We are a home-appliance brand and have our products made under contract. We want a robot vacuum cleaner for flats with hard floors, short rugs and pets.

1. Volume is 100,000 a year. It sells in the lower-middle price range, so cost weighs heavily, but what the buyer sees must look well finished.
2. It must run under furniture with 90 mm of clearance and pass between chair legs 320 mm apart; soft parts may brush against them. Mass is 2.5 kg at most.
3. Suction is 5,000 Pa on the top setting with the inlet blocked.
4. It runs for 3 hours on the lowest setting, drawing about 12 W. The electrics are 14.4 V nominal, as in our other floor products.
5. It charges on our existing dock within 8 hours. The dock gives 19 V and 0.6 A through two sprung contacts, 60 mm apart and 36 mm behind the robot's front wall, which touch 9.5 mm above the floor. The robot may stop 5 mm off in any direction. The dock sends infrared homing beams.
6. It carries 0.15 kg of dust, at least 0.3 litres, and is emptied without tools and without turning it over.
7. It travels at 0.25 m/s or more and crosses 10 mm door sills.
8. It cleans along skirting boards and to within 25 mm of a room's corner. Owners must not have to cut hair out of the suction inlet.
9. It covers a room in orderly rows, without a camera. It slows before furniture, never drives off a stair, and stops when lifted.
10. With the dust container out, a child's finger (5.6 mm) must not reach the fan.
11. Owners can replace battery, filter and sweeping parts with ordinary small screwdrivers.

The designer's answer:

**What fits under 90 mm**

Height decides how the robot finds its way. A laser turret would map best, but it adds some 20 mm to a body that already needs nearly 80, and it costs more than this price range bears. I use a gyroscope, wheel counts and infrared instead. The top stays flat and the body comes out at 290 mm across and 78 mm high. Rows will drift slowly, because nothing corrects the gyroscope.

The dust bin takes the middle, between the wheels, and lifts out under a hinged lid. The fan stands behind it, and battery and main board lie ahead. Four lithium-ion cells give 14.4 V. Side by side they would cover 74 x 70 mm of floor; stacked two by two they take 37 x 70 mm, and the 37 mm of height is free under the main board. At 2.6 Ah they hold 37.4 Wh, which is 3.1 hours at 12 W.

All this puts the weight forward, so one caster at the nose and two drive wheels carry it. The axle lies 20 mm behind the middle to keep load on the caster. The price is that the nose sweeps a 165 mm radius when the robot turns on the spot, not 145.

**Getting dirt to the mouth without a roller**

A brush roller lifts more from rugs, but it winds up hair, which the owner would have to cut out. I choose a plain mouth, 70 x 8 mm, held 7 mm above the floor, with a rubber lip behind it that hangs to 0.8 mm. On rugs it will pick up less than a roller does; whether that does for short ones is to be tested, and yours to judge.

The lip sweeps too, so the owner must be able to change it, and glued into the floor it would be no job for him. I glue it to a strip instead, which two sunk screws hold from below; strip and lip are changed as one part. The bin rests on the floor right behind the lip and leaves no depth for screws there, so they sit at the strip's ends, 99 mm apart, beside the corners of the bin's bay. The strip reaches down to 8 mm, so that on a sill the lip, 1 mm thick, folds back under it no lower than the mouth.

Two side brushes feed it. Each turns 87 mm off the middle line with a 72 mm reach, so it sweeps from 15 mm outward and overlaps the mouth's 35 mm half width. With the body against both walls of a corner, the bristles end 18 mm from the corner. A flat 12 V motor drives each brush through 32:1, for about 150 rpm and 0.03 N m. A felt washer keeps hair from the lower bush.

The duct has 530 mm² at its mouth. I estimate 11 m/s there on boost, enough to lift grit; that needs testing. The bin's front floor sits high over the duct and its rear floor low, so dirt drops behind the inlet flap. Ahead of the filter there is about 53 x 109 x 51 plus 29 x 81 x 32 mm, or 0.37 litres.

**Five thousand pascals from a small fan**

A radial fan gives roughly 0.55 ρu² with its inlet shut. For 5,000 Pa the tip must run at 87 m/s, which a 44 mm impeller reaches at 38,000 rpm. A brushed motor would wear out soon at that speed, so I buy a brushless one with its own driver and ball bearings. Impeller and shroud are glass-filled nylon, welded together, pressed on the shaft and balanced as one rotor. The scroll hangs on two rubber grommets.

With the bin out, the fan's inlet is open to fingers. A switch could stop the fan, but bars moulded into the bay's wall cost nothing extra. Four bars and a cross bar leave gaps of 4.8 mm at most.

**Wheels that follow the floor**

Fixed wheels would lose grip whenever a sill lifts the belly. So each gear case is itself a trailing arm, 50.2 mm long, that swings about the motor's axis and lets the wheel drop 21 mm through 25 degrees. The motor's lead ends near that axis and hardly moves.

A 65 mm tyre at 88 rpm gives 0.30 m/s. The motor runs at 4,900 rpm, so I need 55.5:1, in four spur stages. At 3 mN m and 72% efficiency the wheel gets 0.12 N m, or 3.7 N at the tyre. Both wheels pull 7.4 N. I allow 15% of the 21 N loaded weight for a short rug, 3.2 N, and about 1 N for lip and brushes.

The current limit allows 0.4 N m. On a 10 mm sill the tyre's load of about 7 N acts 23 mm from the edge and asks for 0.16 N m. The last pinion sees 32 N at the limit; on a 4 mm face of module 0.6, with a form factor of 0.3, that is 44 MPa against a yield of some 60, acceptable for acetal in short bursts only; the rated torque gives 13. The wheel overhangs its outer bush by 9 mm with 17 mm between bushes, so the weight puts 11 N on that bush. Pull and gear teeth can each add some 20 N at the limit; even 50 N on 8 x 8 mm of bronze is only 0.8 MPa, or 0.03 MPa m/s at this speed, where acetal on metal bears about 0.1.

The spring must be soft, because the tyre's pull also swings the arm down. Its rate is 0.094 N/mm; stretched 33.7 mm on a 30 mm horn it gives 95 N mm. If only 5 N rests on a tyre, the weight gives 250 N mm, so the arm stays on its stop up to (250 − 95) / 32.5 = 4.8 N of pull. Above that the body lifts a little, as it may on a sill.

**Seeing walls and stairs**

A sprung bumper means a moving front, switches and a visible gap. I keep the front fixed and put thirteen infrared pairs and two dock receivers behind a dark window. What stays below the window's edge, 26 mm up, is felt only as wheel current. Some of the pairs must tip down to see such low furniture in time; the angle is to be found by trial, and so is whether they can tell it from a light floor or rug.

Three sensors look down at the rim. The side ones sit 60 mm ahead of the tyres' contact, 0.2 s at full speed. The nose one is only 30 mm ahead of the caster's, which the robot covers in 0.1 s; with the motor bridges merely switched off it could roll on too far. So the controller makes each bridge short its motor, which at speed brakes harder than the tyre can grip. With only 5 N on each tyre and a friction of 0.5, that is 5 N against 2.15 kg, and the robot stops in about 20 mm. The other 10 mm leave 0.03 s to see the edge, so the stair sensors are read every 0.01 s. None looks down at the tail, so it may only reverse over floor that it has just crossed. A switch over each arm opens near full drop and reports a lifted robot.

**Pieces for 100,000 a year**

At this volume nearly every plastic piece is injection moulded, with draft on its walls. The shell is PC-ABS for its surface; one slide forms the window's opening and another the rear vents, so all vent holes run fore and aft. The chassis is ABS and needs one slide, for the fan's hole. Arm cases, gearbox covers that hold pressed pins or bushes and the lip's slender strip are PA6-GF30, bin and window PC, gears acetal. The same brass pinion serves all four geared motors, and one arm cover fits both sides. Seals are die-cut foam. The charging pads are stamped brass, 15 mm wide, so a contact 5 mm off still lands on them.

**Building and opening it**

The chassis is the bench. Caster, pads, lip strip and stair sensors go in first, then wheel arms under their housings, brush drives, fan, sensor tray and main board, mostly from above. Leads plug into keyed sockets; the fan's lead runs round the bin bay in two slotted fins. The shell, with top panel, lid and window fitted, closes it with six screws from below. The battery is plugged in only then, so nothing is live before that; its door and the side brushes come last. Two screws open its door, two free the lip's strip, one holds each brush, and the pleated filter pulls out by a tab.

**Check against the brief**

- Size: met, 290 x 78 mm without bristles; between the chair legs it passes straight through, but turning on the spot there would take 330 mm. Mass: met by estimate, about 2.0 kg of the 2.5 allowed.
- Suction: to be tested; the 0.55 is an assumption, with next to nothing in hand. If it falls short, the fan must run faster.
- Run time: 3.1 hours by calculation, with a new pack. That is 4% in hand, so an aged pack will miss it; to be tested. I read the 3 hours as a new pack's, as the trade does, and the owner can replace a tired one. If a new pack falls short, cells of 3.2 Ah, the same size but dearer, must go in; they give 3.8 hours.
- Dock: pads at the given places, met. Charging at 0.5 A takes 5.2 hours, or 6.4 with those cells, plus the final taper; to be tested against 8, as is homing on the beams.
- Dust: volume met at 0.37 litres against 0.3; how evenly it fills up to the flap is to be tested. It empties from above without tools: met.
- Speed: met, 0.30 m/s against 0.25. Sill: torque suffices, but a square 10 mm edge asks for a friction of about 1.0 if the tread doesn't hook on, the belly, 10 mm up, has nothing in hand, and the brush hubs, 4 mm off the floor, may drag over it, as may the ends of the lip's strip, 8 mm up, if the sill is met askew; to be tested. A square corner goes 2 mm into the tread's 4 mm gaps, which is their full depth, and the two staggered rows bring a gap round every 5 mm, so the tread should hook on. If it slips all the same, it needs gaps both wider and deeper, on a smaller hub. The caster's 16 mm roller can't climb the sill, so its fork slides up on a 28-degree ramp. Under 7 N, at a friction of 0.3, that takes 7 N of push, all that the tyres grip with at 0.5; if it sticks, the ramp must be flatter. On a narrow sill the mouth, 7 mm up, then slides over on four ramps, while little but the springs' 2 N holds each tyre down. At 0.5, helped by their own pull on the arms, both tyres together then grip with about 3 N, while the ramps, at a friction of 0.3, ask for some 10 N. So a narrow sill is missed unless momentum carries the robot over, and the springs must be at least twice as strong.
- Skirting boards: met, the bristles reach 159 mm to each side and the body 145 mm. Corner: met at 18 mm of the 25 if the robot is let creep up to both walls. Hair: nothing turns in the inlet, but whether hair catches on the two ribs across it is to be tested.
- Furniture: missed for what stays below 26 mm, until some infrared pairs tip down at an angle that trials must find. Higher furniture, rows, stairs and lifting: to be tested, with the blind spots named above.
- Finger: met, gaps of 4.8 mm against 5.6.
- Replaceable parts: met for battery, filter, side brushes and the rubber lip, which comes off with its strip.
- Finish: to be judged on the first mouldings. Cost: not costed; moulds, bought parts and assembly have still to be priced.

Not yet in the model below:

- Holding up its release: tipped infrared pairs, stronger wheel springs.
- Only if their tests fail: the 3.2 Ah cells, a coarser tread, a faster fan, a flatter caster ramp.

design.py (build123d, millimetres) builds the pieces and their assembly, and ends with product, the parts list, where each made piece names the folder of its shop programs. Its other words: bodies: what moves as one, the first standing still; joins: how the copies of a body hold; joints: a tree, each at 0 in the pose drawn; stops: copies that meet at the end of a range; couples: gears, screws, belts and cables; followers: pushed along until they touch; rolls: how it runs on the floor; springs: their two ends; cables: drawn only; order: each copy with the way it comes from, and how far; show: about six seconds of the product at work; along: threaded on before the wire is fixed; limbs: a latch, tab or flap that bends as part of its piece; yearly: how many are made in a year; spec: the ratings, loads, sizes and flows of such a product; drives: what moves each axis; tools: tool points with their payload. Part 1 of 4:

FILE: design.py
"""Robot vacuum cleaner, 290 x 78 mm. It drives toward -x; its left side is -y.

Shell, chassis, bin and their covers have their origin on the floor under the robot's middle.
Gearbox pieces have theirs on the motor's seat, with z along its shaft; blower pieces at the scroll's inlet.
"""
import functools
import math

from build123d import *


# Mouldings and their screws
DRAFT = 1
RIB_DRAFT = 0.6  # ribs, posts and free walls
SHUT_OFF = 3  # where the steel of one mould half closes on the other
WALL = 2
THIN = 1.8  # walls of small mouldings
RIB = 1.6
PLAY = 0.2  # between mouldings
GATE_ROOM = 0.6  # clears the stub of a gate
PRESS, BUSH_PRESS = 0.02, 0.06  # a moulded seat is so much smaller than its knurled pin, or its bush, which a shoulder and a gear trap
BOSS_D, PILOT_D, CLEAR_D = 6.4, 2.3, 3.3  # for 2.9 mm thread-forming screws
SMALL_BOSS_D, SMALL_PILOT_D, SMALL_CLEAR_D = 5, 1.75, 2.5  # for 2.2 mm ones
SCREW, LONG_SCREW, SMALL_SCREW, SLIM_SCREW, MOTOR_SCREW = (2.9, 9.5), (2.9, 13), (2.2, 6.5), (2.2, 9.5), (2, 4)
TINY_SCREW, TINY_BOSS, TINY_PILOT_D = (1.7, 11), (4, 6), 1.35  # for the drop switch
PIN_D, PIN_SEAT, PIN_BORE, GEAR_BORE = 2, 2.1, 2.15, 2.1  # steel pins, their sockets, and the hinges and gears that turn on them
POST_D, POST_BORE = 9.8, 7  # hollow posts that take a screw from below

# Shell
RADIUS, HEIGHT = 145, 78
SKIRT_Z, SKIRT_ROUND = 18, 1.5
SHELL_WALL = 2.5
RIM_ROUND, RIM_R, DISH_R = 2, 140.5, 134  # the rim's crest, and the foot of its inner slope
DECK_Z = 73
WINDOW_Z, WINDOW_END_X, WINDOW_BEVEL = (26, 68), -16, 20
PANE_Z, PANE_END_X, PANE_BOND = (22, 73), -10, 0.15
PANE_RIBS = (-50, -25, 25, 50)  # degrees from the nose
PANEL_Z, PANEL_DEPTH, PANEL_CORNER, PANEL_TIP = (27.5, 67), 1.2, 51.5, 55.5  # the sunk vent panel; degrees from the tail
VENT_PITCH, VENT_ROW, VENT_D = 1.6, 3.5, (1.1, 2)  # degrees along a row; the holes grow toward the tail
VENT_COUNTS = (36, 55, 58, 59, 60, 59, 58, 55, 36)
SHELL_POSTS, SHELL_POST_Z = [(-112, 45), (-61, 104), (88, 85)], 60  # each side
COLLAR_Z = 64  # lower edge of the bin opening and the hinge trough

# Top panel, lid and button
PLATE_R, PLATE_Z, PLATE_ROUND = 131.5, 77.5, 0.8
SEAM_X, SEAM_GAP = -51.5, 0.6
HINGE_X, HINGE_Y, HINGE_Z, LID_OPEN = -45.7, 70, 71.9, 95
HINGE_LUG, HINGE_EYE, HINGE_EYE_R, HINGE_PIN = 9, 5, 2.4, 20
HINGE_SCREW_Y, HINGE_FOOT = 11.5, 4.5  # the blocks that carry the lid are screwed into its trough from below
HEEL_Y, HEEL_H = 112, 1.8  # the ledge that the open lid's front edge bears on
TROUGH_X, TROUGH_Y = (-53.5, -42.9), 124  # room for the lid's front edge
NOTCH_Y = 32  # finger notch under the lid's rear edge
MAGNET, MAGNET_X, MAGNET_GAP = (6, 2), 118, 0.4
LID_RIBS_X, LID_RIBS_Y, LID_RIB_Z = (-25, 20, 65, 100), (-90, -45, 45, 90), 73.4
BIN_PADS_Y = (20, 30)  # under the lid: they hold the bin down on its inlet seal
PANEL_PEGS, PEG_D = [(-85, -60), (-85, 60)], 3
BUZZER_AT, SOUND_HOLES, SOUND_D = (-65, 15), 6, 1.6
BUTTON_X, BUTTON_D = -95, 16
BUTTON_FLANGE, BUTTON_STEM = 19, 3.6
BUTTON_FLOAT, BUTTON_STROKE = 0.4, 0.6  # free play up to the top panel, and the way down to the deck
LAMP_Y, LAMP_D = 4.8, 2.8
TACT_W, TACT_BODY, TACT_H, TACT_KNOB, TACT_TRAVEL = 6, 3.5, 7, 3.5, 0.25  # 6 x 6 x 7 tactile switch

# Chassis
GROUND_GAP, FLOOR_Z = 10, 12.6
FLAT_R, LIP_R, LIP_Z = 135, 141.4, PANE_Z[0]
BAY_FRONT, BAY_REAR, BAY_GAP, BAY_Z = -45.3, 72, 3.3, 63.6
GUIDE_Z, GUIDE_PLAY = (20, 33), 0.3  # ribs that lead the bin in; the air seal presses it against the front pair
MOUTH_X, MOUTH_Y, MOUTH_Z, DUCT_Z, DUCT_WALL = (-22, -14), 35, 7, 30, 3.3  # 530 mm2: the air rises at 11 m/s on boost, and grit falls at 7
SKID_X, SKIDS_Y = -34, (13, 31)  # ramps that lift the mouth over a sill
MOUTH_RIB_Y, MOUTH_ROUND = 13, 2
FLOOR_LIP_X, FLOOR_LIP, FLOOR_LIP_Z = -10.4, (84, 10.6, 1), 11.4  # it hangs from a strip in the floor's slot, and on a sill folds back into the lee of the mouth
STRIP_X, STRIP_Y, STRIP_Z = (-9.9, -8.7), 46, 8  # the strip lies against the lip's back
STRIP_EAR, STRIP_BOSS_Z = [(-15.5, 49.5, 4), (-10.3, 46.5, 1.8)], 18  # from the screw, which stands outside the bin bay's corner, to the strip's end
FLOOR_RIBS, FLOOR_RIB_H = [(97, 131, 18), (70, 115, 66), (70, 90, 98), (97, 127, 40)], 8  # x from, x to, y
BAFFLE_X, BAFFLE_Y, BAFFLE_NOTCH = 69.5, (56, 113), (66, 47)  # keeps the exhaust in the tail
PACK, PACK_X, PACK_Y, PACK_Z, PACK_PLAY = (37, 70, 37), -67, 6, 13.3, 1.2  # four 18650 cells; their lead lies in a bay on their left
DOOR_X, DOOR_Y, DOOR_SCREW, DOOR_CUP_D, DOOR_CUP_Z = (-89.5, -45), 56.5, (PACK_X, 49.5), 10.4, 14.4
DOOR_NOTCH = (1.2, 14)
LEAD_X, LEAD_Y = (-78, -51), (-41.3, -32)  # hole in the well's roof round the battery's socket, with room for finger and thumb
COMBS_X, COMB_Y, COMB_Z, COMB_SLOT = (21, 50), 69, (50, 59), 4.4  # fins that carry the blower's lead
PAD_AT, PAD_W, PAD_T, PAD_TAB, PAD_FOLD = (-109, 30), 15, 0.5, 4, 3  # charging pads
PAD_BLADE, PAD_BLADE_Y, TERMINAL = (2.8, 10.6), 4.5, (2.6, 4.2, 14, 6.4)  # 2.8 x 0.5 tab to DIN 46244, and its push-on terminal

# Caster
CASTER_X, CASTER_TRAIL = -108, 7
ROLLER_D, ROLLER_END_D, ROLLER_W, CASTER_PIN = 16, 13, 12, 26
FORK_R, FORK_Z, FORK_WELL_R, FORK_WELL_Z = 15.8, (3, 20.8), 16.6, 22
RAMP_X, RAMP_ANGLE = -1.5, 28  # the fork's leading side rides up a sill
GAP_X, GAP_Y, GAP_Z = 11, 6.8, 14  # opening for the roller in the fork's trailing side
STEM_D, STEM_Z, STEM_COLLAR, STEM_NECK = 4, (16.4, 39, 42.6), (6, 1.2), 2.5  # steel stem: foot, the shoulder that bears the load, and tip
CLIP, CLIP_MOUTH, CLIP_GROOVE = (4.5, 1.9, 0.5), 1.64, 0.55  # DIN 6799 1.9

# Gears, and the gearboxes' levels from the motor's seat
PRESSURE_ANGLE, SHIFT, BACKLASH = 20, 0.35, 0.05  # pinions are shifted out, wheels in
WHEEL_TRAIN = [(11, 25, 0.5), (13, 33, 0.5), (12, 33, 0.6), (12, 42, 0.6)]  # pinion, wheel, module
BRUSH_TRAIN = [(11, 31, 0.5), (12, 38, 0.5), (13, 47, 0.5)]
GEAR_Z, GEAR_FACE, GEAR_WEB, GEAR_RIM = (2.6, 11.6), 4, 2, 1.4
PINION_Z, PINION_BORE, PINION_LEAD_IN = (2.5, 7), 2.04, 0.2  # broached; the flat drives it, and retaining compound keeps it on
SHAFT_FLAT = 0.2  # depth of the D-cut on the motors' shafts
BOX_DEPTH, SPIGOT, GEAR_PIN, GEAR_PIN_Z, PIN_BOSS_D, PIN_FLOOR = 12.4, 0.7, 14, 1.2, 4.4, 0.9  # the pins are pressed into the covers
MOTOR_SHAFT, MOTOR_BOSS, MOTOR_HOLES = (2, 7.5), (6, 1.2), 17
WHEEL_MOTOR, BRUSH_MOTOR = (24.4, 30.8), (32, 19.5)  # cans of the 370 and 500 sizes
TINY_BUSH, SMALL_BUSH, LARGE_BUSH, JOURNAL_PLAY = (4, 8, 4), (6, 10, 6), (8, 12, 8), 0.15
BUSH_Z, BUSH_LIP = 12, 1

# Drive wheels, their arms and housings
AXLE_X, TRACK, TYRE_D, TYRE_W = 20, 221, 65, 16
TREADS, TREAD_DEPTH, TREAD_GAP = 20, 2, 4
HUB_D, HUB_SOCKET_Z, HUB_WEB_Z, WHEEL_HEX = 57, 4.9, 11.5, 6.5
ARM_Y, ARM_R, ARM_DROP = 85.5, 15.8, 25
ARM_SCREWS = [(15, -11.8), (15, 11.8), (67.5, 0)]
COLLAR, SLEEVE = (30.4, 6.4), (28, 10)  # round the motor: the arm turns on the sleeve
PIVOT_PIN, PIVOT_PIN_Z, PIVOT_BOSS_D = (4, 14), 9.4, 8
HORN_X, HORN_TOP, HORN_T, HORN_EYE = (-8.5, -1.5), 34, 3.5, 30
WELL_X, WELL_Y = (-47, -19, 55), (78.5, 104, 120.5)
ROOF_Z, ARCH_R, ARCH_Y = 49, 35, 100.3
HOUSING_SCREWS, GUSSET_R, GUSSET_H = [(-41, 111.5), (62.5, 100), (30, 71)], 5, 12  # a U-shaped wall round each screw carries its lug
ARM_STOP_X, ROOF_RIB_H = (AXLE_X - 6, AXLE_X), 6  # the arm's upper stop, and the two ribs over it
# The spring gives 95 N mm against the weight's 250, so the arm stays on its stop up to a pull of 4.8 N at the tyre (3.7 N is rated); at full drop it gives 56 N mm
SPRING_POST_X, SPRING_D, SPRING_WIRE, SPRING_COILS, SPRING_FREE = 42, 7, 0.6, 52, 43.5
SWITCH, SWITCH_HOLES, SWITCH_HOLE_D, SWITCH_FOOT, SWITCH_LEGS = (12.8, 6.5, 5.8), 6.5, 2, 1.5, 5.08  # 13 x 6 microswitch
PEGS_X, PEGS_GAP = 4, 2.2  # two pegs that hold the switch's lead
# The long-stroke switch trips at 16 degrees, give or take 0.8 mm at the tip; the horn's stop takes it 1.3 mm past that, and 1.3 mm short of its end
LEVER_AT, LEVER, LEVER_FREE, LEVER_PRESSED, LEVER_END, PLUNGER = (-5.4, 5.3), (10.8, 0.3, 3.2), 25, 9, 2, (7, 3.8)

# Side brushes
BRUSH_AT, BRUSH_R, BRUSH_ARMS, BRUSH_ANGLE = (-76, 87), 72, 3, 50  # degrees from the nose to the outer tuft
BRUSH_HUB_D, BRUSH_HUB_Z, BRUSH_NECK_D, BRUSH_NECK_Z, BRUSH_HEX = 17, (4.4, 9.4), 9, 11.6, 5
BRUSH_ARM_R, TUFT_ROOT_R, TUFT_D, TUFT_Z, TUFT_DROOP = 18, 10, 2.5, 7.4, 9  # free, the tips would hang 3 below the floor
BRISTLES, BRISTLE_D, BRISTLE_FAN = 7, 0.6, 1.2
BRUSH_BOX_Z, BRUSH_BOX_TURN, BRUSH_SPAN, BRUSH_FOLD = 32, 30, 28, 25
BRUSH_SCREWS = [(16, -17.5), (34, 17.5), (-20, 0)]
BRUSH_TIES, BRUSH_TIE_H = [(-7.6, -13.2), (19, 19.6)], 6  # screws that hold the plate to the case
SPIGOT_GAP = 14  # the plate's lip is broken where the second gear's teeth pass over it
FELT = (14, 5.5, 1.5)

# Blower
BLOWER_X, BLOWER_Z, AIR_D = 76, 42.8, 28
GUARD_BARS, GUARD_PITCH = 4, 5.6  # with one across, they keep a child's finger (5.6 mm) from the impeller while the bin is out
VOLUTE = [(1, 3.5, 31), (-1, 1, 23.5), (-1, -0.5, 25), (1, -0.5, 27)]  # centres and radii of its arcs
OUTLET_X, OUTLET_Y, SCROLL_DEPTH, SCROLL_INLET = 17, 21.5, 15, 26
BLOWER_LUG_X, BLOWER_LUG_Y, BLOWER_LUG_Z = 40, -10, 8.2
GROMMET, GROMMET_LIP, GROMMET_PANEL = (12, 8, 5), 1.8, 1.5  # lips, groove and bore
WASHER = (9, 3.2, 0.8)  # ISO 7093 M3
SLEEVE_H, SLEEVE_BORE = 4.6, 3.1  # the post's sleeve through the grommet takes the screw's force
IMPELLER_D, EYE_D, BLADES, BLADE_ANGLE, BLADE_T, BLADE_Z, BLADE_SEAT = 44, 22, 7, 22, 1.2, (3.8, 8.8), 0.4
BALANCE_RIM = (1.4, 2)  # on the impeller's back; it is trimmed to balance the rotor
FAN_SHAFT, FAN_SHAFT_Z, BELL_D, BELL_Z, DRIVER_Z, DRIVER_SCREWS, DRIVER_SCREW_R = 3, 4.8, 24, (11, 22), 23.4, 3, 16.5
ANVIL_D = 5  # hole in the driver board, through which the shaft is backed while the impeller is pressed on
FAN_BEARING, FAN_BEARING_Z = (3, 7, 3), (13, 20)  # 683
AIR_SEAL_D, AIR_SEAL_T = 37, 3.2
BIN_OUTLET_D, FLARE_ANGLE, FLARE_DEEP = 26, 27, 1.3  # the outlet's edge is a ramp, which slides over the air seal

# Dust bin
BIN_X, BIN_Y, BIN_Z, BIN_ROUND = (-38, -8.5, 70), (42.5, 57), 64, 7  # front, shoulder, rear; nose, body
BIN_WALL, BIN_FLANGE, BIN_LEAD_IN, NOSE_Z, COVER_Z = 2.2, 1.5, 1.2, 32.1, 66
LATCH_W, LATCH_Z, LATCH_T, LATCH_LIP, LATCH_OPEN = 16, 51.5, 1.3, 3.8, 4.5  # the cover's thumb latch
BARB_W, BARB, LATCH_FOOT = 8, 0.85, (1.8, 3.2)
KNUCKLE_X, KNUCKLE_YS, COVER_OPEN = 74.1, ((36, 43), (43.3, 50)), 188  # the cover's hinge: its own knuckle, then the bin's
KNUCKLE_FOOT, COVER_PIN = 4.2, 14
INLET_SEAL_T, INLET_SEAL_W, COVER_SEAL_T = 3.2, 3.2, 3
FLAP_T, FLAP_ROOT, FLAP_X, FLAP_OPEN, FLAP_PEGS, FLAP_PEG_D = 0.8, 2.4, -28, 60, [(-30.6, -25), (-30.6, 0), (-30.6, 25)], 2
FLAP_HEAD = (3.4, 0.9)  # the pegs' heads, heat-staked
FILTER_X, FILTER_DEEP, GRID_T, MESH_T, FOAM_T, PLEATS = 47, 12, 1.2, 0.5, 3, 26
FILTER_GAP, FILTER_SEAL = 2.1, 3
FOAM_PRESS, PULL_TAB = 0.8, (12, 0.4, 4)  # the pleats lie loose in the frame: the foam presses them on the rear guides, and a tab draws them out
HANDLE_X, HANDLE_Y, HANDLE_REACH, HANDLE_BAR, HANDLE_PIN = 18, 38, 36, (5, 4.6), 10

# Boards, sensors and sockets
BOARD_T = 1.6
MAIN_X, MAIN_Y, MAIN_Z, MAIN_NOTCH = (-116, -49), 50, 56.5, (10.5, 11.5)
MAIN_SCREWS, MAIN_SCREW_D = [(-95, -22), (-95, 22), (-54, -46.1), (-54, 46.1)], 3.2
CARRIER_R, CARRIER_Z, CARRIER_END = (127, 138.5), 40, 78
CARRIER_POSTS, CARRIER_POST_R, CARRIER_RIM = (-55, -19, 19, 55), 131.7, 4.5  # degrees from the nose
FRONT_R, FRONT_END, FRONT_EYES, FRONT_SCREWS = (119.5, 138), 15, (-11, 0, 11), [(123.5, -24), (123.5, 24)]  # the front board: radii, degrees to each side, and its infrared pairs
SIDE_R, SIDE_END, SIDE_ANGLE, SIDE_EYES, SIDE_PITCH = (126.5, 138), 30, 48, 5, 13  # the same for the obstacle board on each side
EYE_R, EYE_Y, EYE_TOE = 130.6, 4.25, 10  # emitter and detector toe in, so that their cones meet before the shell's face
RECEIVER_Y, RECEIVER_FIN_Y = 13, 8.2  # for the dock's beams
FIN_R, FIN_T, FIN_SLOT, FIN_H = 132.4, 1.4, 2.2, (5.5, 11)  # fins of the carrier that stand through the boards: at a pair, at a receiver
CLIFF_ANGLES, CLIFF_R, CLIFF_Z, CLIFF_DEEP, CLIFF_FOOT = (-72, 0, 72), 131, (12, 32.5), 5.6, 10.9
CLIFF_TILT, CLIFF_TIP_Z, LED_LONG, CLIFF_CHANNEL = 22, 15, 6.5, (4.6, 4.2)  # the axes of emitter and detector cross on the floor
CLIFF_SCREW_Z, CLIFF_EAR = 16.5, (17, 22, 1.2)
ZH, PH = (1.5, 6, 3.7), (2, 7.6, 4.8)  # JST series, side entry: pitch, depth and height of the socket
ZH_TOP, PH_TOP = (1.5, 4.5, 3.5), (2, 6, 4.5)  # the same with top entry
SOCKETS = {  # on the main board's edges: series, ways, middle of the mouth, and the way that it faces
    "left wheel": (ZH, 5, (-77.5, -MAIN_Y), -90), "right wheel": (ZH, 5, (-77.5, MAIN_Y), 90),
    "left sensors": (ZH, 6, (-90.5, -MAIN_Y), -90), "right sensors": (ZH, 6, (-90.5, MAIN_Y), 90),
    "left brush": (PH, 2, (-101, -MAIN_Y), -90), "right brush": (PH, 2, (-101, MAIN_Y), 90),
    "blower": (PH, 4, (-64.8, MAIN_Y), 90),
    "front": (ZH, 7, (MAIN_X[0], -6), 180), "pads": (PH, 3, (MAIN_X[0], -26), 180)}
BATTERY_SOCKET = (-64.5, -36.5)  # hangs under the main board with its mouth down, straight up the battery well
FRONT_SOCKETS = {"receiver": (7, (123, 6), 0), "cliff lead": (3, (123, -9), 0)}  # ways, place, and degrees round the robot's middle
SIDE_SOCKETS = {"obstacle": (6, (131, 0), -6.5), "cliff lead": (3, (131, -3.1), 6.5), "switch": (2, (131, 4), 6.5)}
PLUG_OUT = 2  # a plug stands so far out of its socket

# Worked out from these
SLOPE = math.tan(math.radians(DRAFT))
PARTING_Z = SKIRT_Z + SKIRT_ROUND
UNDER_DECK, UNDER_PLATE = DECK_Z - SHELL_WALL, PLATE_Z - SHELL_WALL
PANEL_MID = sum(PANEL_Z) / 2
PANEL_EDGE = [(SEAM_X - SEAM_GAP / 2 - back, z) for back, z in ((2, DECK_Z - 1), (1.3, UNDER_PLATE - PLAY), (0, PLATE_Z - 1))]  # relieved for the lid's swing
LID_EDGE = [(SEAM_X + SEAM_GAP / 2 + back, z) for back, z in ((0.4, DECK_Z - 1), (0, UNDER_PLATE))]
AXLE_Z = TYRE_D / 2
WHEEL_CENTRES = [(sum((p + w) * m / 2 for p, w, m in WHEEL_TRAIN[:k]), 0) for k in range(len(WHEEL_TRAIN) + 1)]
ARM_L = WHEEL_CENTRES[-1][0]
PIVOT_X = AXLE_X - ARM_L
WHEEL_Z = (TRACK - TYRE_W) / 2 - ARM_Y
BOX_TOP = BOX_DEPTH + THIN
TINY_BUSH_Z = GEAR_Z[0] - PLAY - TINY_BUSH[2]
SPRING_Y, SPRING_Z = ARM_Y + HORN_T / 2, AXLE_Z + HORN_EYE
SPRING_X = PIVOT_X + sum(HORN_X) / 2
HORN_LEAN = math.tan(math.radians(ARM_DROP))
HORN_STOP_X = PIVOT_X + HORN_X[1] / math.cos(math.radians(ARM_DROP)) + (ROOF_Z + WALL - AXLE_Z) * HORN_LEAN
SWITCH_X = HORN_STOP_X + (SWITCH[2] + LEVER[2]) / 2 * HORN_LEAN + LEVER_AT[1] + LEVER[0] * math.sin(math.radians(LEVER_PRESSED)) + LEVER[1] / 2
SWITCH_Y = SPRING_Y + 1 - LEVER_AT[0] - LEVER[0]
SWITCH_SCREW, SWITCH_PEG = ((SWITCH_X, SWITCH_Y + way * SWITCH_HOLES / 2) for way in (-1, 1))
HEEL_X = HINGE_X + (LID_EDGE[-1][0] - HINGE_X) * math.cos(math.radians(LID_OPEN)) - (UNDER_PLATE - HINGE_Z) * math.sin(math.radians(LID_OPEN))
MAIN_TOP = MAIN_Z + BOARD_T
COVER_TOP = COVER_Z + BIN_WALL
HANDLE_Z = COVER_TOP + PLAY + HANDLE_BAR[1] / 2
BIN_FLOOR = FLOOR_Z + BIN_WALL
FILTER_H = BIN_Z - BIN_FLOOR - FILTER_GAP
BRUSH_SCREW_Z = BRUSH_HUB_Z[0] + THIN
BLOWER_POST_Z = BLOWER_Z + BLOWER_LUG_Y - SLEEVE_H / 2
TROUGH_Z = COLLAR_Z + THIN
SENSOR_Z = CARRIER_Z + THIN + CARRIER_RIM
CLIP_Z = STEM_Z[1] + RIB + PLAY
PAD_BLADE_AT = (-(PAD_W + 3 * PAD_T) / 2, PAD_BLADE_Y)


def polar(r, degrees, about=(0, 0)):
    return about[0] + r * math.cos(math.radians(degrees)), about[1] + r * math.sin(math.radians(degrees))


def row(count, pitch):
    return [(k - (count - 1) / 2) * pitch for k in range(count)]


def both_sides(points):
    return [(x, side * y) for x, y in points for side in (-1, 1)]


def round_the_nose(r, degrees):
    """A place on the rim, so many degrees to the left of the nose, with its x pointing outward."""
    return Location((*polar(r, 180 + degrees), 0), (0, 0, 180 + degrees))


def shell_r(z):
    return RADIUS - (z - PARTING_Z) * SLOPE


def corners(points, r):
    """The arcs (x, y, radius) that round an anticlockwise outline of right angles; hollow ones have a negative radius."""
    arcs = []
    for a, b, c in zip(points[-1:] + points[:-1], points, points[1:] + points[:1]):
        back, ahead = (Vector(a) - Vector(b)).normalized(), (Vector(c) - Vector(b)).normalized()
        centre = Vector(b) + (back + ahead) * r
        arcs.append((centre.X, centre.Y, math.copysign(r, ahead.cross(back).Z)))
    return arcs


def oblong(xs, ys, r):
    """A rounded rectangle; one number for ys is its half width."""
    y0, y1 = ys if isinstance(ys, tuple) else (-ys, ys)
    return corners([(xs[0], y0), (xs[1], y0), (xs[1], y1), (xs[0], y1)], r)


def outline(arcs, grow=0):
    """The sketch that runs round these arcs and their tangents, offset outward by grow."""
    arcs = [((x, y), r + grow) for x, y, r in arcs]
    pairs = list(zip(arcs, arcs[1:] + arcs[:1]))
    normals = [math.degrees(math.atan2(b[1] - a[1], b[0] - a[0]) - math.acos((ra - rb) / math.dist(a, b))) for (a, ra), (b, rb) in pairs]
    with BuildSketch() as plan:
        with BuildLine():
            for k, ((a, ra), (b, rb)) in enumerate(pairs):
                turn = (normals[k] - normals[k - 1]) % 360 - 360 * (ra < 0)
                ThreePointArc(*[polar(ra, normals[k - 1] + turn * share, a) for share in (0, 0.5, 1)])
                Line(polar(ra, normals[k], a), polar(rb, normals[k], b))
        make_face()
    return plan.sketch


def drafted(sketch, z0, z1, draft=DRAFT):
    """The sketch extruded from z0 to z1, up or down, narrowing by the draft."""
    with BuildPart() as solid:
        extrude(sketch, abs(z1 - z0), dir=(0, 0, 1), taper=draft)
        if z1 < z0:
            mirror(about=Plane.XY, mode=Mode.REPLACE)
    return Pos(0, 0, z0) * solid.part


def prism(arcs, z0, z1, grow=0, draft=DRAFT):
    return drafted(outline(arcs, grow), z0, z1, draft)


def rib(xs, ys, z0, z1, draft=RIB_DRAFT):
    """A drafted block, with the sizes xs and ys at z0; one number is a half width."""
    (x0, x1), (y0, y1) = (v if isinstance(v, tuple) else (-v, v) for v in (xs, ys))
    with BuildSketch() as plan:
        with Locations(((x0 + x1) / 2, (y0 + y1) / 2)):
            Rectangle(abs(x1 - x0), abs(y1 - y0))
    return drafted(plan.sketch, z0, z1, draft)


def profile(points, plane):
    """A closed sketch through points; three numbers in a row are an arc to that point, with its radius."""
    with BuildSketch(plane) as section:
        with BuildLine():
            for a, b in zip(points, points[1:] + points[:1]):
                if len(b) == 3:
                    RadiusArc(a[:2], b[:2], b[2])
                else:
                    Line(a[:2], b)
        make_face()
    return section.sketch


def turned(points):
    """A profile of (radius, z), revolved about z."""
    with BuildPart() as solid:
        revolve(profile(points, Plane.XZ), Axis.Z)
    return solid.part


def post(d, z0, z1, draft=RIB_DRAFT):
    """A round boss or core pin, d across at z0."""
    return turned([(0, z0), (d / 2, z0), (d / 2 - abs(z1 - z0) * math.tan(math.radians(draft)), z1), (0, z1)])


def rod(d, z0, z1):
    return post(d, z0, z1, 0)


def tube(outside, inside, z0, z1):
    return turned([(inside / 2, z0), (outside / 2, z0), (outside / 2, z1), (inside / 2, z1)])


def seat(d, z0, z1, lead=0.3, draft=0):
    """A bore for a pin or bush, with a lead-in at its mouth z0."""
    return turned([(0, z0), (d / 2 + lead, z0), (d / 2, z0 + math.copysign(lead, z1 - z0)), (d / 2 - abs(z1 - z0) * math.tan(math.radians(draft)), z1), (0, z1)])


def pilot(d, z0, z1):
    """The cored hole for a thread-forming screw."""
    return seat(d, z0, z1, draft=RIB_DRAFT)


def across(points, y0, y1):
    """A profile of (x, z), extruded from y0 to y1."""
    with BuildPart() as solid:
        extrude(profile(points, Plane.XZ.offset(-y0)), y1 - y0, dir=(0, 1, 0))
    return solid.part


def cross_rod(d, x, z, y0, y1):
    return Location((x, 0, z), (-90, 0, 0)) * rod(d, y0, y1)


def cross_seat(d, x, z, y0, y1):
    return Location((x, 0, z), (-90, 0, 0)) * seat(d, y0, y1)


def ear(x, z, r, root, ys):
    """A hinge's lug, drafted from its root to its round end about (x, z)."""
    reach = math.copysign(r, z - root)
    points = [(x - r - 0.1, root), (x - r, z), (x, z + reach, reach), (x + r, z, reach), (x + r + 0.1, root)]
    return across(points, *ys) & rib((x - 2 * r, x + 2 * r), (ys[0] + 0.01, ys[1] - 0.01), root, z + 2 * reach)


def sector(radii, degrees):
    """A piece of a ring, so many degrees to each side of +x, with round corners."""
    inner, outer = radii
    with BuildSketch() as plan:
        add(profile([(*polar(inner, -degrees), inner), polar(outer, -degrees), (*polar(outer, degrees), -outer), polar(inner, degrees)], Plane.XY))
        fillet(plan.vertices(), 1)
    return plan.sketch


def hexagon(flats, z0, z1, draft=RIB_DRAFT):
    with BuildSketch() as plan:
        RegularPolygon(flats / 2, 6, major_radius=False)
    return drafted(plan.sketch, z0, z1, draft)


def mirrored(shape):
    with BuildPart() as other:
        add(shape)
        mirror(about=Plane.XZ, mode=Mode.REPLACE)
    return other.part


def pair(shape):
    return [shape, mirrored(shape)]


def tee(front, rear, grow=0):
    """The bin's plan, and with grow that of its bay: a body with a narrower nose between the wheel motors."""
    half = [(front + grow, BIN_Y[0]), (BIN_X[1], BIN_Y[0]), (BIN_X[1], BIN_Y[1]), (rear - grow, BIN_Y[1])]
    arcs = corners([(x, -y) for x, y in half] + half[::-1], BIN_ROUND)
    return [(x, y, r + grow) for x, y, r in arcs]


def brush_centres():
    """Motor, two clusters and output of a brush gearbox, folded to save room."""
    first, second, third = ((p + w) * m / 2 for p, w, m in BRUSH_TRAIN)
    late = polar(third, 180 - BRUSH_FOLD, (BRUSH_SPAN, 0))
    far = math.hypot(*late)
    early = polar(first, math.degrees(math.atan2(late[1], late[0]) + math.acos((first**2 + far**2 - second**2) / (2 * first * far))))
    return [(0, 0), early, late, (BRUSH_SPAN, 0)]


def arm_frame(side):
    return Plane((PIVOT_X, side * ARM_Y, AXLE_Z), x_dir=(1, 0, 0), z_dir=(0, side, 0)).location


def brush_frame(side):
    x, y = polar(1, 90 - BRUSH_BOX_TURN)
    return Plane((BRUSH_AT[0] - BRUSH_SPAN * x, side * (BRUSH_AT[1] - BRUSH_SPAN * y), BRUSH_BOX_Z), x_dir=(x, side * y, 0), z_dir=(0, 0, -1)).location


def spot(place, x=0, y=0, z=0):
    return tuple((place * Pos(x, y, z)).position)


def facing_rear(x, z):
    """A frame on the robot's middle plane whose z points to the tail, along the air's way."""
    return Plane((x, 0, z), x_dir=(0, 1, 0), z_dir=(1, 0, 0)).location


def cliff_frame(degrees):
    """On the floor under the face of a cliff sensor's board, with y up and z outward."""
    return round_the_nose(CLIFF_R, degrees) * facing_rear(0, 0)


BIN, BAY, OPENING = tee(BIN_X[0], BIN_X[2]), tee(BAY_FRONT, BAY_REAR, BAY_GAP), tee(BIN_X[0] - BIN_FLANGE - 0.5, BIN_X[2] + BAY_GAP, BAY_GAP)
BIN_BODY = oblong(BIN_X[1:], BIN_Y[1], BIN_ROUND)
MOUTH = oblong(MOUTH_X, MOUTH_Y, MOUTH_ROUND)
PACK_WELL_X = (PACK_X - PACK[0] / 2 - 1, PACK_X + PACK[0] / 2 + 1)
PACK_WELL = oblong(PACK_WELL_X, PACK[1] / 2 + PACK_Y + PACK_PLAY, 3)
DOOR = oblong(DOOR_X, DOOR_Y, 5)
TROUGH = oblong(TROUGH_X, TROUGH_Y, 1)
WELL = corners([(WELL_X[0], WELL_Y[0]), (WELL_X[2], WELL_Y[0]), (WELL_X[2], WELL_Y[2]), (WELL_X[1], WELL_Y[2]), (WELL_X[1], WELL_Y[1]), (WELL_X[0], WELL_Y[1])], 3.5)
WHEEL_OPENING = corners([(WELL_X[1] - 6, WELL_Y[0] + 0.6), (WELL_X[2] - 1, WELL_Y[0] + 0.6), (WELL_X[2] - 1, WELL_Y[2] - 0.7), (WELL_X[1] + 0.7, WELL_Y[2] - 0.7),
                         (WELL_X[1] + 0.7, WELL_Y[1] - 2), (WELL_X[1] - 6, WELL_Y[1] - 2)], 3)
ARM = [(0, 0, ARM_R), (ARM_L, 0, ARM_R)]
BRUSH_CENTRES = brush_centres()
BRUSH_BOX = [(*BRUSH_CENTRES[0], 13.5), (*BRUSH_CENTRES[3], 15), (*BRUSH_CENTRES[1], 11.5)]
BLOWER = facing_rear(BLOWER_X, BLOWER_Z)
BLOWER_SCREWS = both_sides([(BLOWER_X + BLOWER_LUG_Z, BLOWER_LUG_X)])
CARRIER_SCREWS = [polar(CARRIER_POST_R, 180 + a) for a in CARRIER_POSTS]
LATCH = Location((BIN_X[0] - BIN_FLANGE, 0), 180)
SIDE_EYE_ANGLES = row(SIDE_EYES, SIDE_PITCH)
SIDE_SCREWS = [polar(CARRIER_POST_R, way * 1.5 * SIDE_PITCH) for way in (-1, 1)]
CLIFF_EYE = polar(CLIFF_TIP_Z / math.cos(math.radians(CLIFF_TILT)) + LED_LONG, 90 - CLIFF_TILT)
HINGE_SCREWS = [(HINGE_X, side * HINGE_Y + y) for side in (-1, 1) for y in (-HINGE_SCREW_Y, HINGE_SCREW_Y)]
TALL_POSTS = ((MAIN_SCREWS, MAIN_Z), (CARRIER_SCREWS, CARRIER_Z))


# ---------------------------------------------------------------- shell and top


def window_opening():
    """Its edges open outward, so that a slide can form it."""
    flare = math.tan(math.radians(WINDOW_BEVEL))
    inner, outer = shell_r(WINDOW_Z[1]) - SHELL_WALL - 1, RADIUS + 1
    low, high = WINDOW_Z[0] + 2 * flare, WINDOW_Z[1] - flare
    with BuildPart() as opening:
        add(turned([(inner, low), (outer, low - (outer - inner) * flare), (outer, high + (outer - inner) * flare), (inner, high)]))
        split(bisect_by=Plane.YZ.offset(WINDOW_END_X), keep=Keep.BOTTOM)
    return opening.part


def vent_panel():
    """The shallow recess round the vents, bevelled, with a point at each end."""
    low, high = PANEL_Z
    corner, tip = (polar(shell_r(PANEL_MID), a)[0] for a in (PANEL_CORNER, PANEL_TIP))
    beyond = corner + 4 * (corner - tip) / (high - PANEL_MID)
    with BuildPart() as recess:
        add(turned([(shell_r(low) - PANEL_DEPTH, low), (RADIUS + 1, low - 1.5), (RADIUS + 1, high + 2), (shell_r(high) - PANEL_DEPTH, high)]))
        add(across([(beyond, high + 4), (tip, PANEL_MID), (beyond, low - 4), (RADIUS + 2, low - 4), (RADIUS + 2, high + 4)], -RADIUS, RADIUS), mode=Mode.INTERSECT)
    return recess.part


def vents():
    """The exhaust holes lie along x, as the rear slide draws them."""
    holes, widest = [], max(VENT_COUNTS) / 2
    for row, count in enumerate(VENT_COUNTS):
        z = PANEL_MID + (row - (len(VENT_COUNTS) - 1) / 2) * VENT_ROW
        for k in range(count):
            step = k - (count - 1) / 2
            d = round(VENT_D[1] - (VENT_D[1] - VENT_D[0]) * abs(step) / widest, 1)
            x, y = polar(shell_r(z) - SHELL_WALL, step * VENT_PITCH)
            holes.append(Solid.make_cylinder(d / 2, 6, Plane((x - 1.5, y, z), z_dir=(1, 0, 0))))
    return holes


def bin_notches():
    """Where the bin's opening widens for its latch and for the knuckles of its cover."""
    knuckles = [oblong((BIN_X[2] - 2, KNUCKLE_X + BIN_WALL + 1), ys, 1.5) for ys in ((KNUCKLE_YS[0][0] - 1, KNUCKLE_YS[1][1] + 1), (-KNUCKLE_YS[1][1] - 1, -KNUCKLE_YS[0][0] + 1))]
    return oblong((BIN_X[0] - BIN_FLANGE - LATCH_LIP - 1, BIN_X[0] + 2), LATCH_W / 2 + 1, 1), knuckles


def plain_shell():
    crest = HEIGHT - RIM_ROUND
    with BuildPart() as shell:
        add(turned([(0, UNDER_DECK), (DISH_R + 1, UNDER_DECK), (shell_r(crest) - SHELL_WALL, crest), (shell_r(SKIRT_Z) - SHELL_WALL, SKIRT_Z),
                    (RADIUS - SKIRT_ROUND, SKIRT_Z), (RADIUS, PARTING_Z, -SKIRT_ROUND), (shell_r(crest), crest), (shell_r(crest) - RIM_ROUND, HEIGHT, -RIM_ROUND),
                    (RIM_R, HEIGHT), (DISH_R, DECK_Z), (0, DECK_Z)]))
        add([window_opening(), vent_panel()], mode=Mode.SUBTRACT)
        add(pair(rib((PANE_END_X + PLAY, PANE_END_X + 2.4), (RIM_R - 1.2, RIM_R + 2.8), crest, PANE_Z[0] + 6)))  # stops for the window
        latch, knuckles = bin_notches()
        add([*[prism(plan, UNDER_DECK + 1, COLLAR_Z, WALL) for plan in (OPENING, *knuckles)], prism(TROUGH, DECK_Z - 0.1, COLLAR_Z, THIN)])
        add([*[prism(plan, DECK_Z + 1, COLLAR_Z - 1, 0.1) for plan in (OPENING, latch, *knuckles)], prism(TROUGH, DECK_Z + 2, TROUGH_Z)], mode=Mode.SUBTRACT)
        block = HINGE_SCREW_Y + HINGE_EYE_R + 1.5
        for ys in ((-HEEL_Y, -HINGE_Y - block), HINGE_Y - block, (HINGE_Y + block, HEEL_Y)):
            add(rib((HEEL_X + 0.02, HEEL_X + RIB), ys, COLLAR_Z + 1, TROUGH_Z + HEEL_H))
        with Locations(*HINGE_SCREWS):
            add(rod(SMALL_CLEAR_D, COLLAR_Z, TROUGH_Z), mode=Mode.SUBTRACT)
        with Locations(*both_sides(SHELL_POSTS)):  # screw bosses
            add(post(BOSS_D, UNDER_DECK + 1, SHELL_POST_Z))
            add(pilot(PILOT_D, SHELL_POST_Z, UNDER_DECK), mode=Mode.SUBTRACT)
        with Locations((MAGNET_X, 0)):
            add(post(MAGNET[0] + 2 * RIB, UNDER_DECK + 1, DECK_Z - MAGNET[1] - RIB))
            add(seat(MAGNET[0] + 0.1, DECK_Z, DECK_Z - MAGNET[1]), mode=Mode.SUBTRACT)
        sound_holes = [polar(4, k * 360 / SOUND_HOLES, BUZZER_AT) for k in range(SOUND_HOLES)]
        for points, d in (([(BUTTON_X, 0)], BUTTON_STEM), ([(BUTTON_X, LAMP_Y)], LAMP_D), (PANEL_PEGS, PEG_D), (sound_holes, SOUND_D)):
            with Locations(*points):
                add(rod(d + 2 * PLAY, UNDER_DECK - 1, DECK_Z + 1), mode=Mode.SUBTRACT)
    return shell.part


def make_shell():
    with BuildPart() as shell:
        add(plain_shell())
        add(vents(), mode=Mode.SUBTRACT, clean=False)
    return shell.part


def make_window():
    low, high = PANE_Z
    outer = [shell_r(z) - SHELL_WALL - PANE_BOND for z in PANE_Z]
    with BuildPart() as window:
        add(turned([(outer[0] - SHELL_WALL, low), (outer[0], low + 0.6), (outer[1], high - 0.6), (outer[1] - SHELL_WALL, high)]))
        split(bisect_by=Plane.YZ.offset(PANE_END_X), keep=Keep.BOTTOM)
    return window.part


def top_disc():
    """The round plate that the seam parts into top panel and lid."""
    return turned([(0, UNDER_PLATE), (PLATE_R - RIB - 0.1, UNDER_PLATE), (PLATE_R - RIB, DECK_Z), (PLATE_R, DECK_Z), (PLATE_R - 0.1, PLATE_Z - PLATE_ROUND),
                   (PLATE_R - 0.1 - PLATE_ROUND, PLATE_Z, -PLATE_ROUND), (0, PLATE_Z)])


def make_top_panel():
    edge = PANEL_EDGE[-1][0]
    with BuildPart() as panel:
        add(top_disc())
        add(across([*PANEL_EDGE, (edge, HEIGHT), (RADIUS, HEIGHT), (RADIUS, DECK_Z - 1)], -RADIUS, RADIUS), mode=Mode.SUBTRACT)
        for x in (edge - 6, BUTTON_X + BUTTON_D, BUTTON_X - BUTTON_D):  # ribs that are bonded to the deck
            add(rib((x - 0.6, x + 0.6), math.sqrt((PLATE_R - 5) ** 2 - x**2), UNDER_PLATE + 1, DECK_Z))
        add(rib((edge - 8, edge - 4), (BUZZER_AT[1] - 10, BUZZER_AT[1] + 10), DECK_Z, UNDER_PLATE), mode=Mode.SUBTRACT)  # lets the buzzer's sound out to the seam
        with Locations(*PANEL_PEGS):
            add(post(PEG_D, UNDER_PLATE + 1, UNDER_DECK))
        with Locations((BUTTON_X, 0)):
            add(post(BUTTON_D + 2 * PLAY + 0.1, UNDER_PLATE - 1, HEIGHT), mode=Mode.SUBTRACT)
    return panel.part


def finger_notch():
    return rib((MAGNET_X + 5, RADIUS), NOTCH_Y, DECK_Z - 1, UNDER_PLATE, 10)


def make_lid():
    edge = LID_EDGE[-1][0]
    with BuildPart() as lid:
        add(top_disc())
        add([across([*LID_EDGE, (edge + 0.03, PLATE_Z - 1), (edge + 1, PLATE_Z, 1), (edge + 1, HEIGHT), (-RADIUS, HEIGHT), (-RADIUS, DECK_Z - 1)], -RADIUS, RADIUS), finger_notch()], mode=Mode.SUBTRACT)
        add([rib((x - 0.55, x + 0.55), math.sqrt((PLATE_R - 5) ** 2 - x**2), UNDER_PLATE + 1, LID_RIB_Z) for x in LID_RIBS_X])
        add([rib((LID_RIBS_X[0], math.sqrt((PLATE_R - 5) ** 2 - y**2)), (y - 0.55, y + 0.55), UNDER_PLATE + 1, LID_RIB_Z) for y in LID_RIBS_Y])
        add(pair(rib((LID_RIBS_X[0] - 0.7, LID_RIBS_X[0] + 0.7), BIN_PADS_Y, UNDER_PLATE + 1, COVER_TOP + PLAY)))
        ys = (HINGE_Y - HINGE_LUG / 2, HINGE_Y + HINGE_LUG / 2)
        add(pair(ear(HINGE_X, HINGE_Z, HINGE_EYE_R, UNDER_PLATE + 1, ys)))  # hinge lugs
        for y in (ys[0] + 0.9, ys[1] - 0.9):  # ribs that spread the lugs' load
            add(pair(rib((HINGE_X + 1, LID_RIBS_X[2]), (y - 0.65, y + 0.65), UNDER_PLATE + 1, LID_RIB_Z)))
        add(pair(cross_rod(PIN_D - PRESS, HINGE_X, HINGE_Z, ys[0] - 1, ys[1] + 1)), mode=Mode.SUBTRACT)
        with Locations((MAGNET_X, 0)):
            add(post(MAGNET[0] + 2.6, UNDER_PLATE + 1, DECK_Z + MAGNET_GAP))
            add(seat(MAGNET[0] + 0.1, DECK_Z + MAGNET_GAP, DECK_Z + MAGNET_GAP + MAGNET[1]), mode=Mode.SUBTRACT)
    return lid.part


def hinge_eye_ys():
    near = HINGE_LUG / 2 + 0.3
    return near, near + HINGE_EYE


def make_hinge_block():
    """A fork round the lid's lug; its origin lies on the trough's floor, under the pin."""
    axis, (near, far) = HINGE_Z - TROUGH_Z, hinge_eye_ys()
    with BuildPart() as block:
        add(prism([(0, -HINGE_SCREW_Y, HINGE_EYE_R), (0, HINGE_SCREW_Y, HINGE_EYE_R)], 0, HINGE_FOOT, 0, RIB_DRAFT))
        add(ear(0, axis, HINGE_EYE_R - 0.2, THIN, (-far, far)))
        add([rib(2 * HINGE_EYE_R, near, 2 * axis, THIN), *pair(cross_seat(PIN_BORE, 0, axis, far, 0))], mode=Mode.SUBTRACT)
        with Locations((0, -HINGE_SCREW_Y), (0, HINGE_SCREW_Y)):
            add(pilot(SMALL_PILOT_D, 0, HINGE_FOOT), mode=Mode.SUBTRACT)
    return block.part


def make_button():
    """Its stem rests on the switch; the lamp lights its cap through a hole in the deck."""
    r, under, over, foot = BUTTON_D / 2, DECK_Z + BUTTON_STROKE, UNDER_PLATE - BUTTON_FLOAT, MAIN_TOP + TACT_H
    with BuildPart() as button:
        add(turned([(0, foot), (BUTTON_STEM / 2 - 0.15, foot), (BUTTON_STEM / 2, PLATE_Z - RIB), (r - RIB, PLATE_Z - RIB), (r - RIB + 0.1, under), (BUTTON_FLANGE / 2, under),
                    (BUTTON_FLANGE / 2 - 0.05, over), (r, over), (r - 0.05, PLATE_Z - 0.3), (r - 0.5, PLATE_Z + 0.1), (r - 2, PLATE_Z + 0.1), (r - 2.6, PLATE_Z - 0.2), (0, PLATE_Z - 0.2)]))
    return button.part


def fins(eyes, receivers=False):
    """Place and height of a sensor board's light baffles: one in each infrared pair, and one beside each receiver."""
    return [(Rot(0, 0, a), FIN_H[0]) for a in eyes] + [(Pos(0, way * RECEIVER_FIN_Y), FIN_H[1]) for way in (-1, 1) if receivers]


def sensor_stations():
    """Angle, baffles and screws of each board behind the window."""
    return [(0, fins(FRONT_EYES, True), FRONT_SCREWS), *[(side * SIDE_ANGLE, fins(SIDE_EYE_ANGLES), SIDE_SCREWS) for side in (1, -1)]]


def carrier_plans(inset):
    """The tray's arc, and its wider part under the front board."""
    inner, outer = CARRIER_R
    return [sector((inner + inset, outer - inset), CARRIER_END - inset / 2), sector((FRONT_R[0] + inset, inner + 4), FRONT_END - inset / 2)]


def make_sensor_carrier():
    """A tray on whose rim the boards lie; its nose points along +x."""
    floor = CARRIER_Z + THIN
    with BuildPart() as carrier:
        add([drafted(plan, CARRIER_Z, SENSOR_Z) for plan in carrier_plans(0)])
        add([drafted(plan, SENSOR_Z, floor) for plan in carrier_plans(RIB)], mode=Mode.SUBTRACT)
        for angle, baffles, screws in sensor_stations():
            with Locations(Rot(0, 0, angle)):
                add([place * rib((FIN_R, CARRIER_R[1] - 0.4), FIN_T / 2 + 0.1, floor - 1, SENSOR_Z + BOARD_T + high) for place, high in baffles])
                with Locations(*screws):
                    add(post(SMALL_BOSS_D, floor - 1, SENSOR_Z))
                    add(pilot(SMALL_PILOT_D, SENSOR_Z, CARRIER_Z), mode=Mode.SUBTRACT)
        with Locations(*[polar(CARRIER_POST_R, a) for a in CARRIER_POSTS]):
            add(rod(CLEAR_D, CARRIER_Z, floor), mode=Mode.SUBTRACT)
    return carrier.part


# ---------------------------------------------------------------- chassis


def brush_bosses():
    return both_sides([spot(brush_frame(1), x, y)[:2] for x, y in BRUSH_SCREWS])


def saddles():
    """The two seats in which a wheel arm swings, half in the chassis and half in the housing."""
    return [cross_rod(SLEEVE[0] + 2 * PLAY, PIVOT_X, AXLE_Z, WELL_Y[0] - 4, WELL_Y[0] + 1), cross_rod(PIVOT_PIN[0] + PLAY, PIVOT_X, AXLE_Z, WELL_Y[1] - 1, WELL_Y[1] + 4)]


def lead_notch():
    return rib(LEAD_X, LEAD_Y, PACK_Z + PACK[2] + WALL + 1, PACK_Z + PACK[2], SHUT_OFF)


def air_hole(long=6):
    """The hole from the bin bay to the blower, less its guard bars."""
    with BuildPart() as hole:
        add(rod(AIR_D, 0, long))
        with GridLocations(GUARD_PITCH, 0, GUARD_BARS, 1):
            add(rib(RIB / 2 + 0.1, AIR_D, -1, 4.2, DRAFT), mode=Mode.SUBTRACT)
        add(rib(AIR_D, RIB / 2 + 0.1, -1, 4.2, DRAFT), mode=Mode.SUBTRACT)
    return facing_rear(BAY_REAR - 2, BLOWER_Z) * hole.part


def bin_guide(gap, play=GUIDE_PLAY):
    """A rib that stands out along x from the bay's wall to the bin's foot, with a ramp above."""
    reach, root = gap + (BIN_Z - FLOOR_Z) * SLOPE - play, FLOOR_Z - 1
    return across([(-1, root), (reach, root), (reach - 0.2, GUIDE_Z[0]), (-0.2, GUIDE_Z[1]), (-1, GUIDE_Z[1])], -1, 1) & rib((-2, reach + 1), 0.85, root, HEIGHT / 2)


def skid(y):
    front = MOUTH_X[0] - WALL
    ramp = [(SKID_X, GROUND_GAP + 0.5), (SKID_X, GROUND_GAP), (front + 0.3, MOUTH_Z), (front + 1, MOUTH_Z), (front + 1, GROUND_GAP + 0.5)]
    return across(ramp, y - 1, y + 1) & rib((SKID_X - 1, 0), (y - RIB / 2, y + RIB / 2), GROUND_GAP + 1, 0)


def stem_socket():
    """Clear of the stem's collar, close round its shank, and with a lip for its shoulder."""
    r, collar, z, neck = STEM_D / 2, STEM_COLLAR[0] / 2 + 0.4, FORK_WELL_Z + 0.6, STEM_NECK / 2 + 0.15
    return turned([(0, FORK_WELL_Z), (collar + 0.1, FORK_WELL_Z), (collar, z), (r + 0.6, z), (r + 0.22, z + 0.4), (r + 0.06, STEM_Z[1]), (neck, STEM_Z[1]), (neck, STEM_Z[1] + RIB), (0, STEM_Z[1] + RIB)])
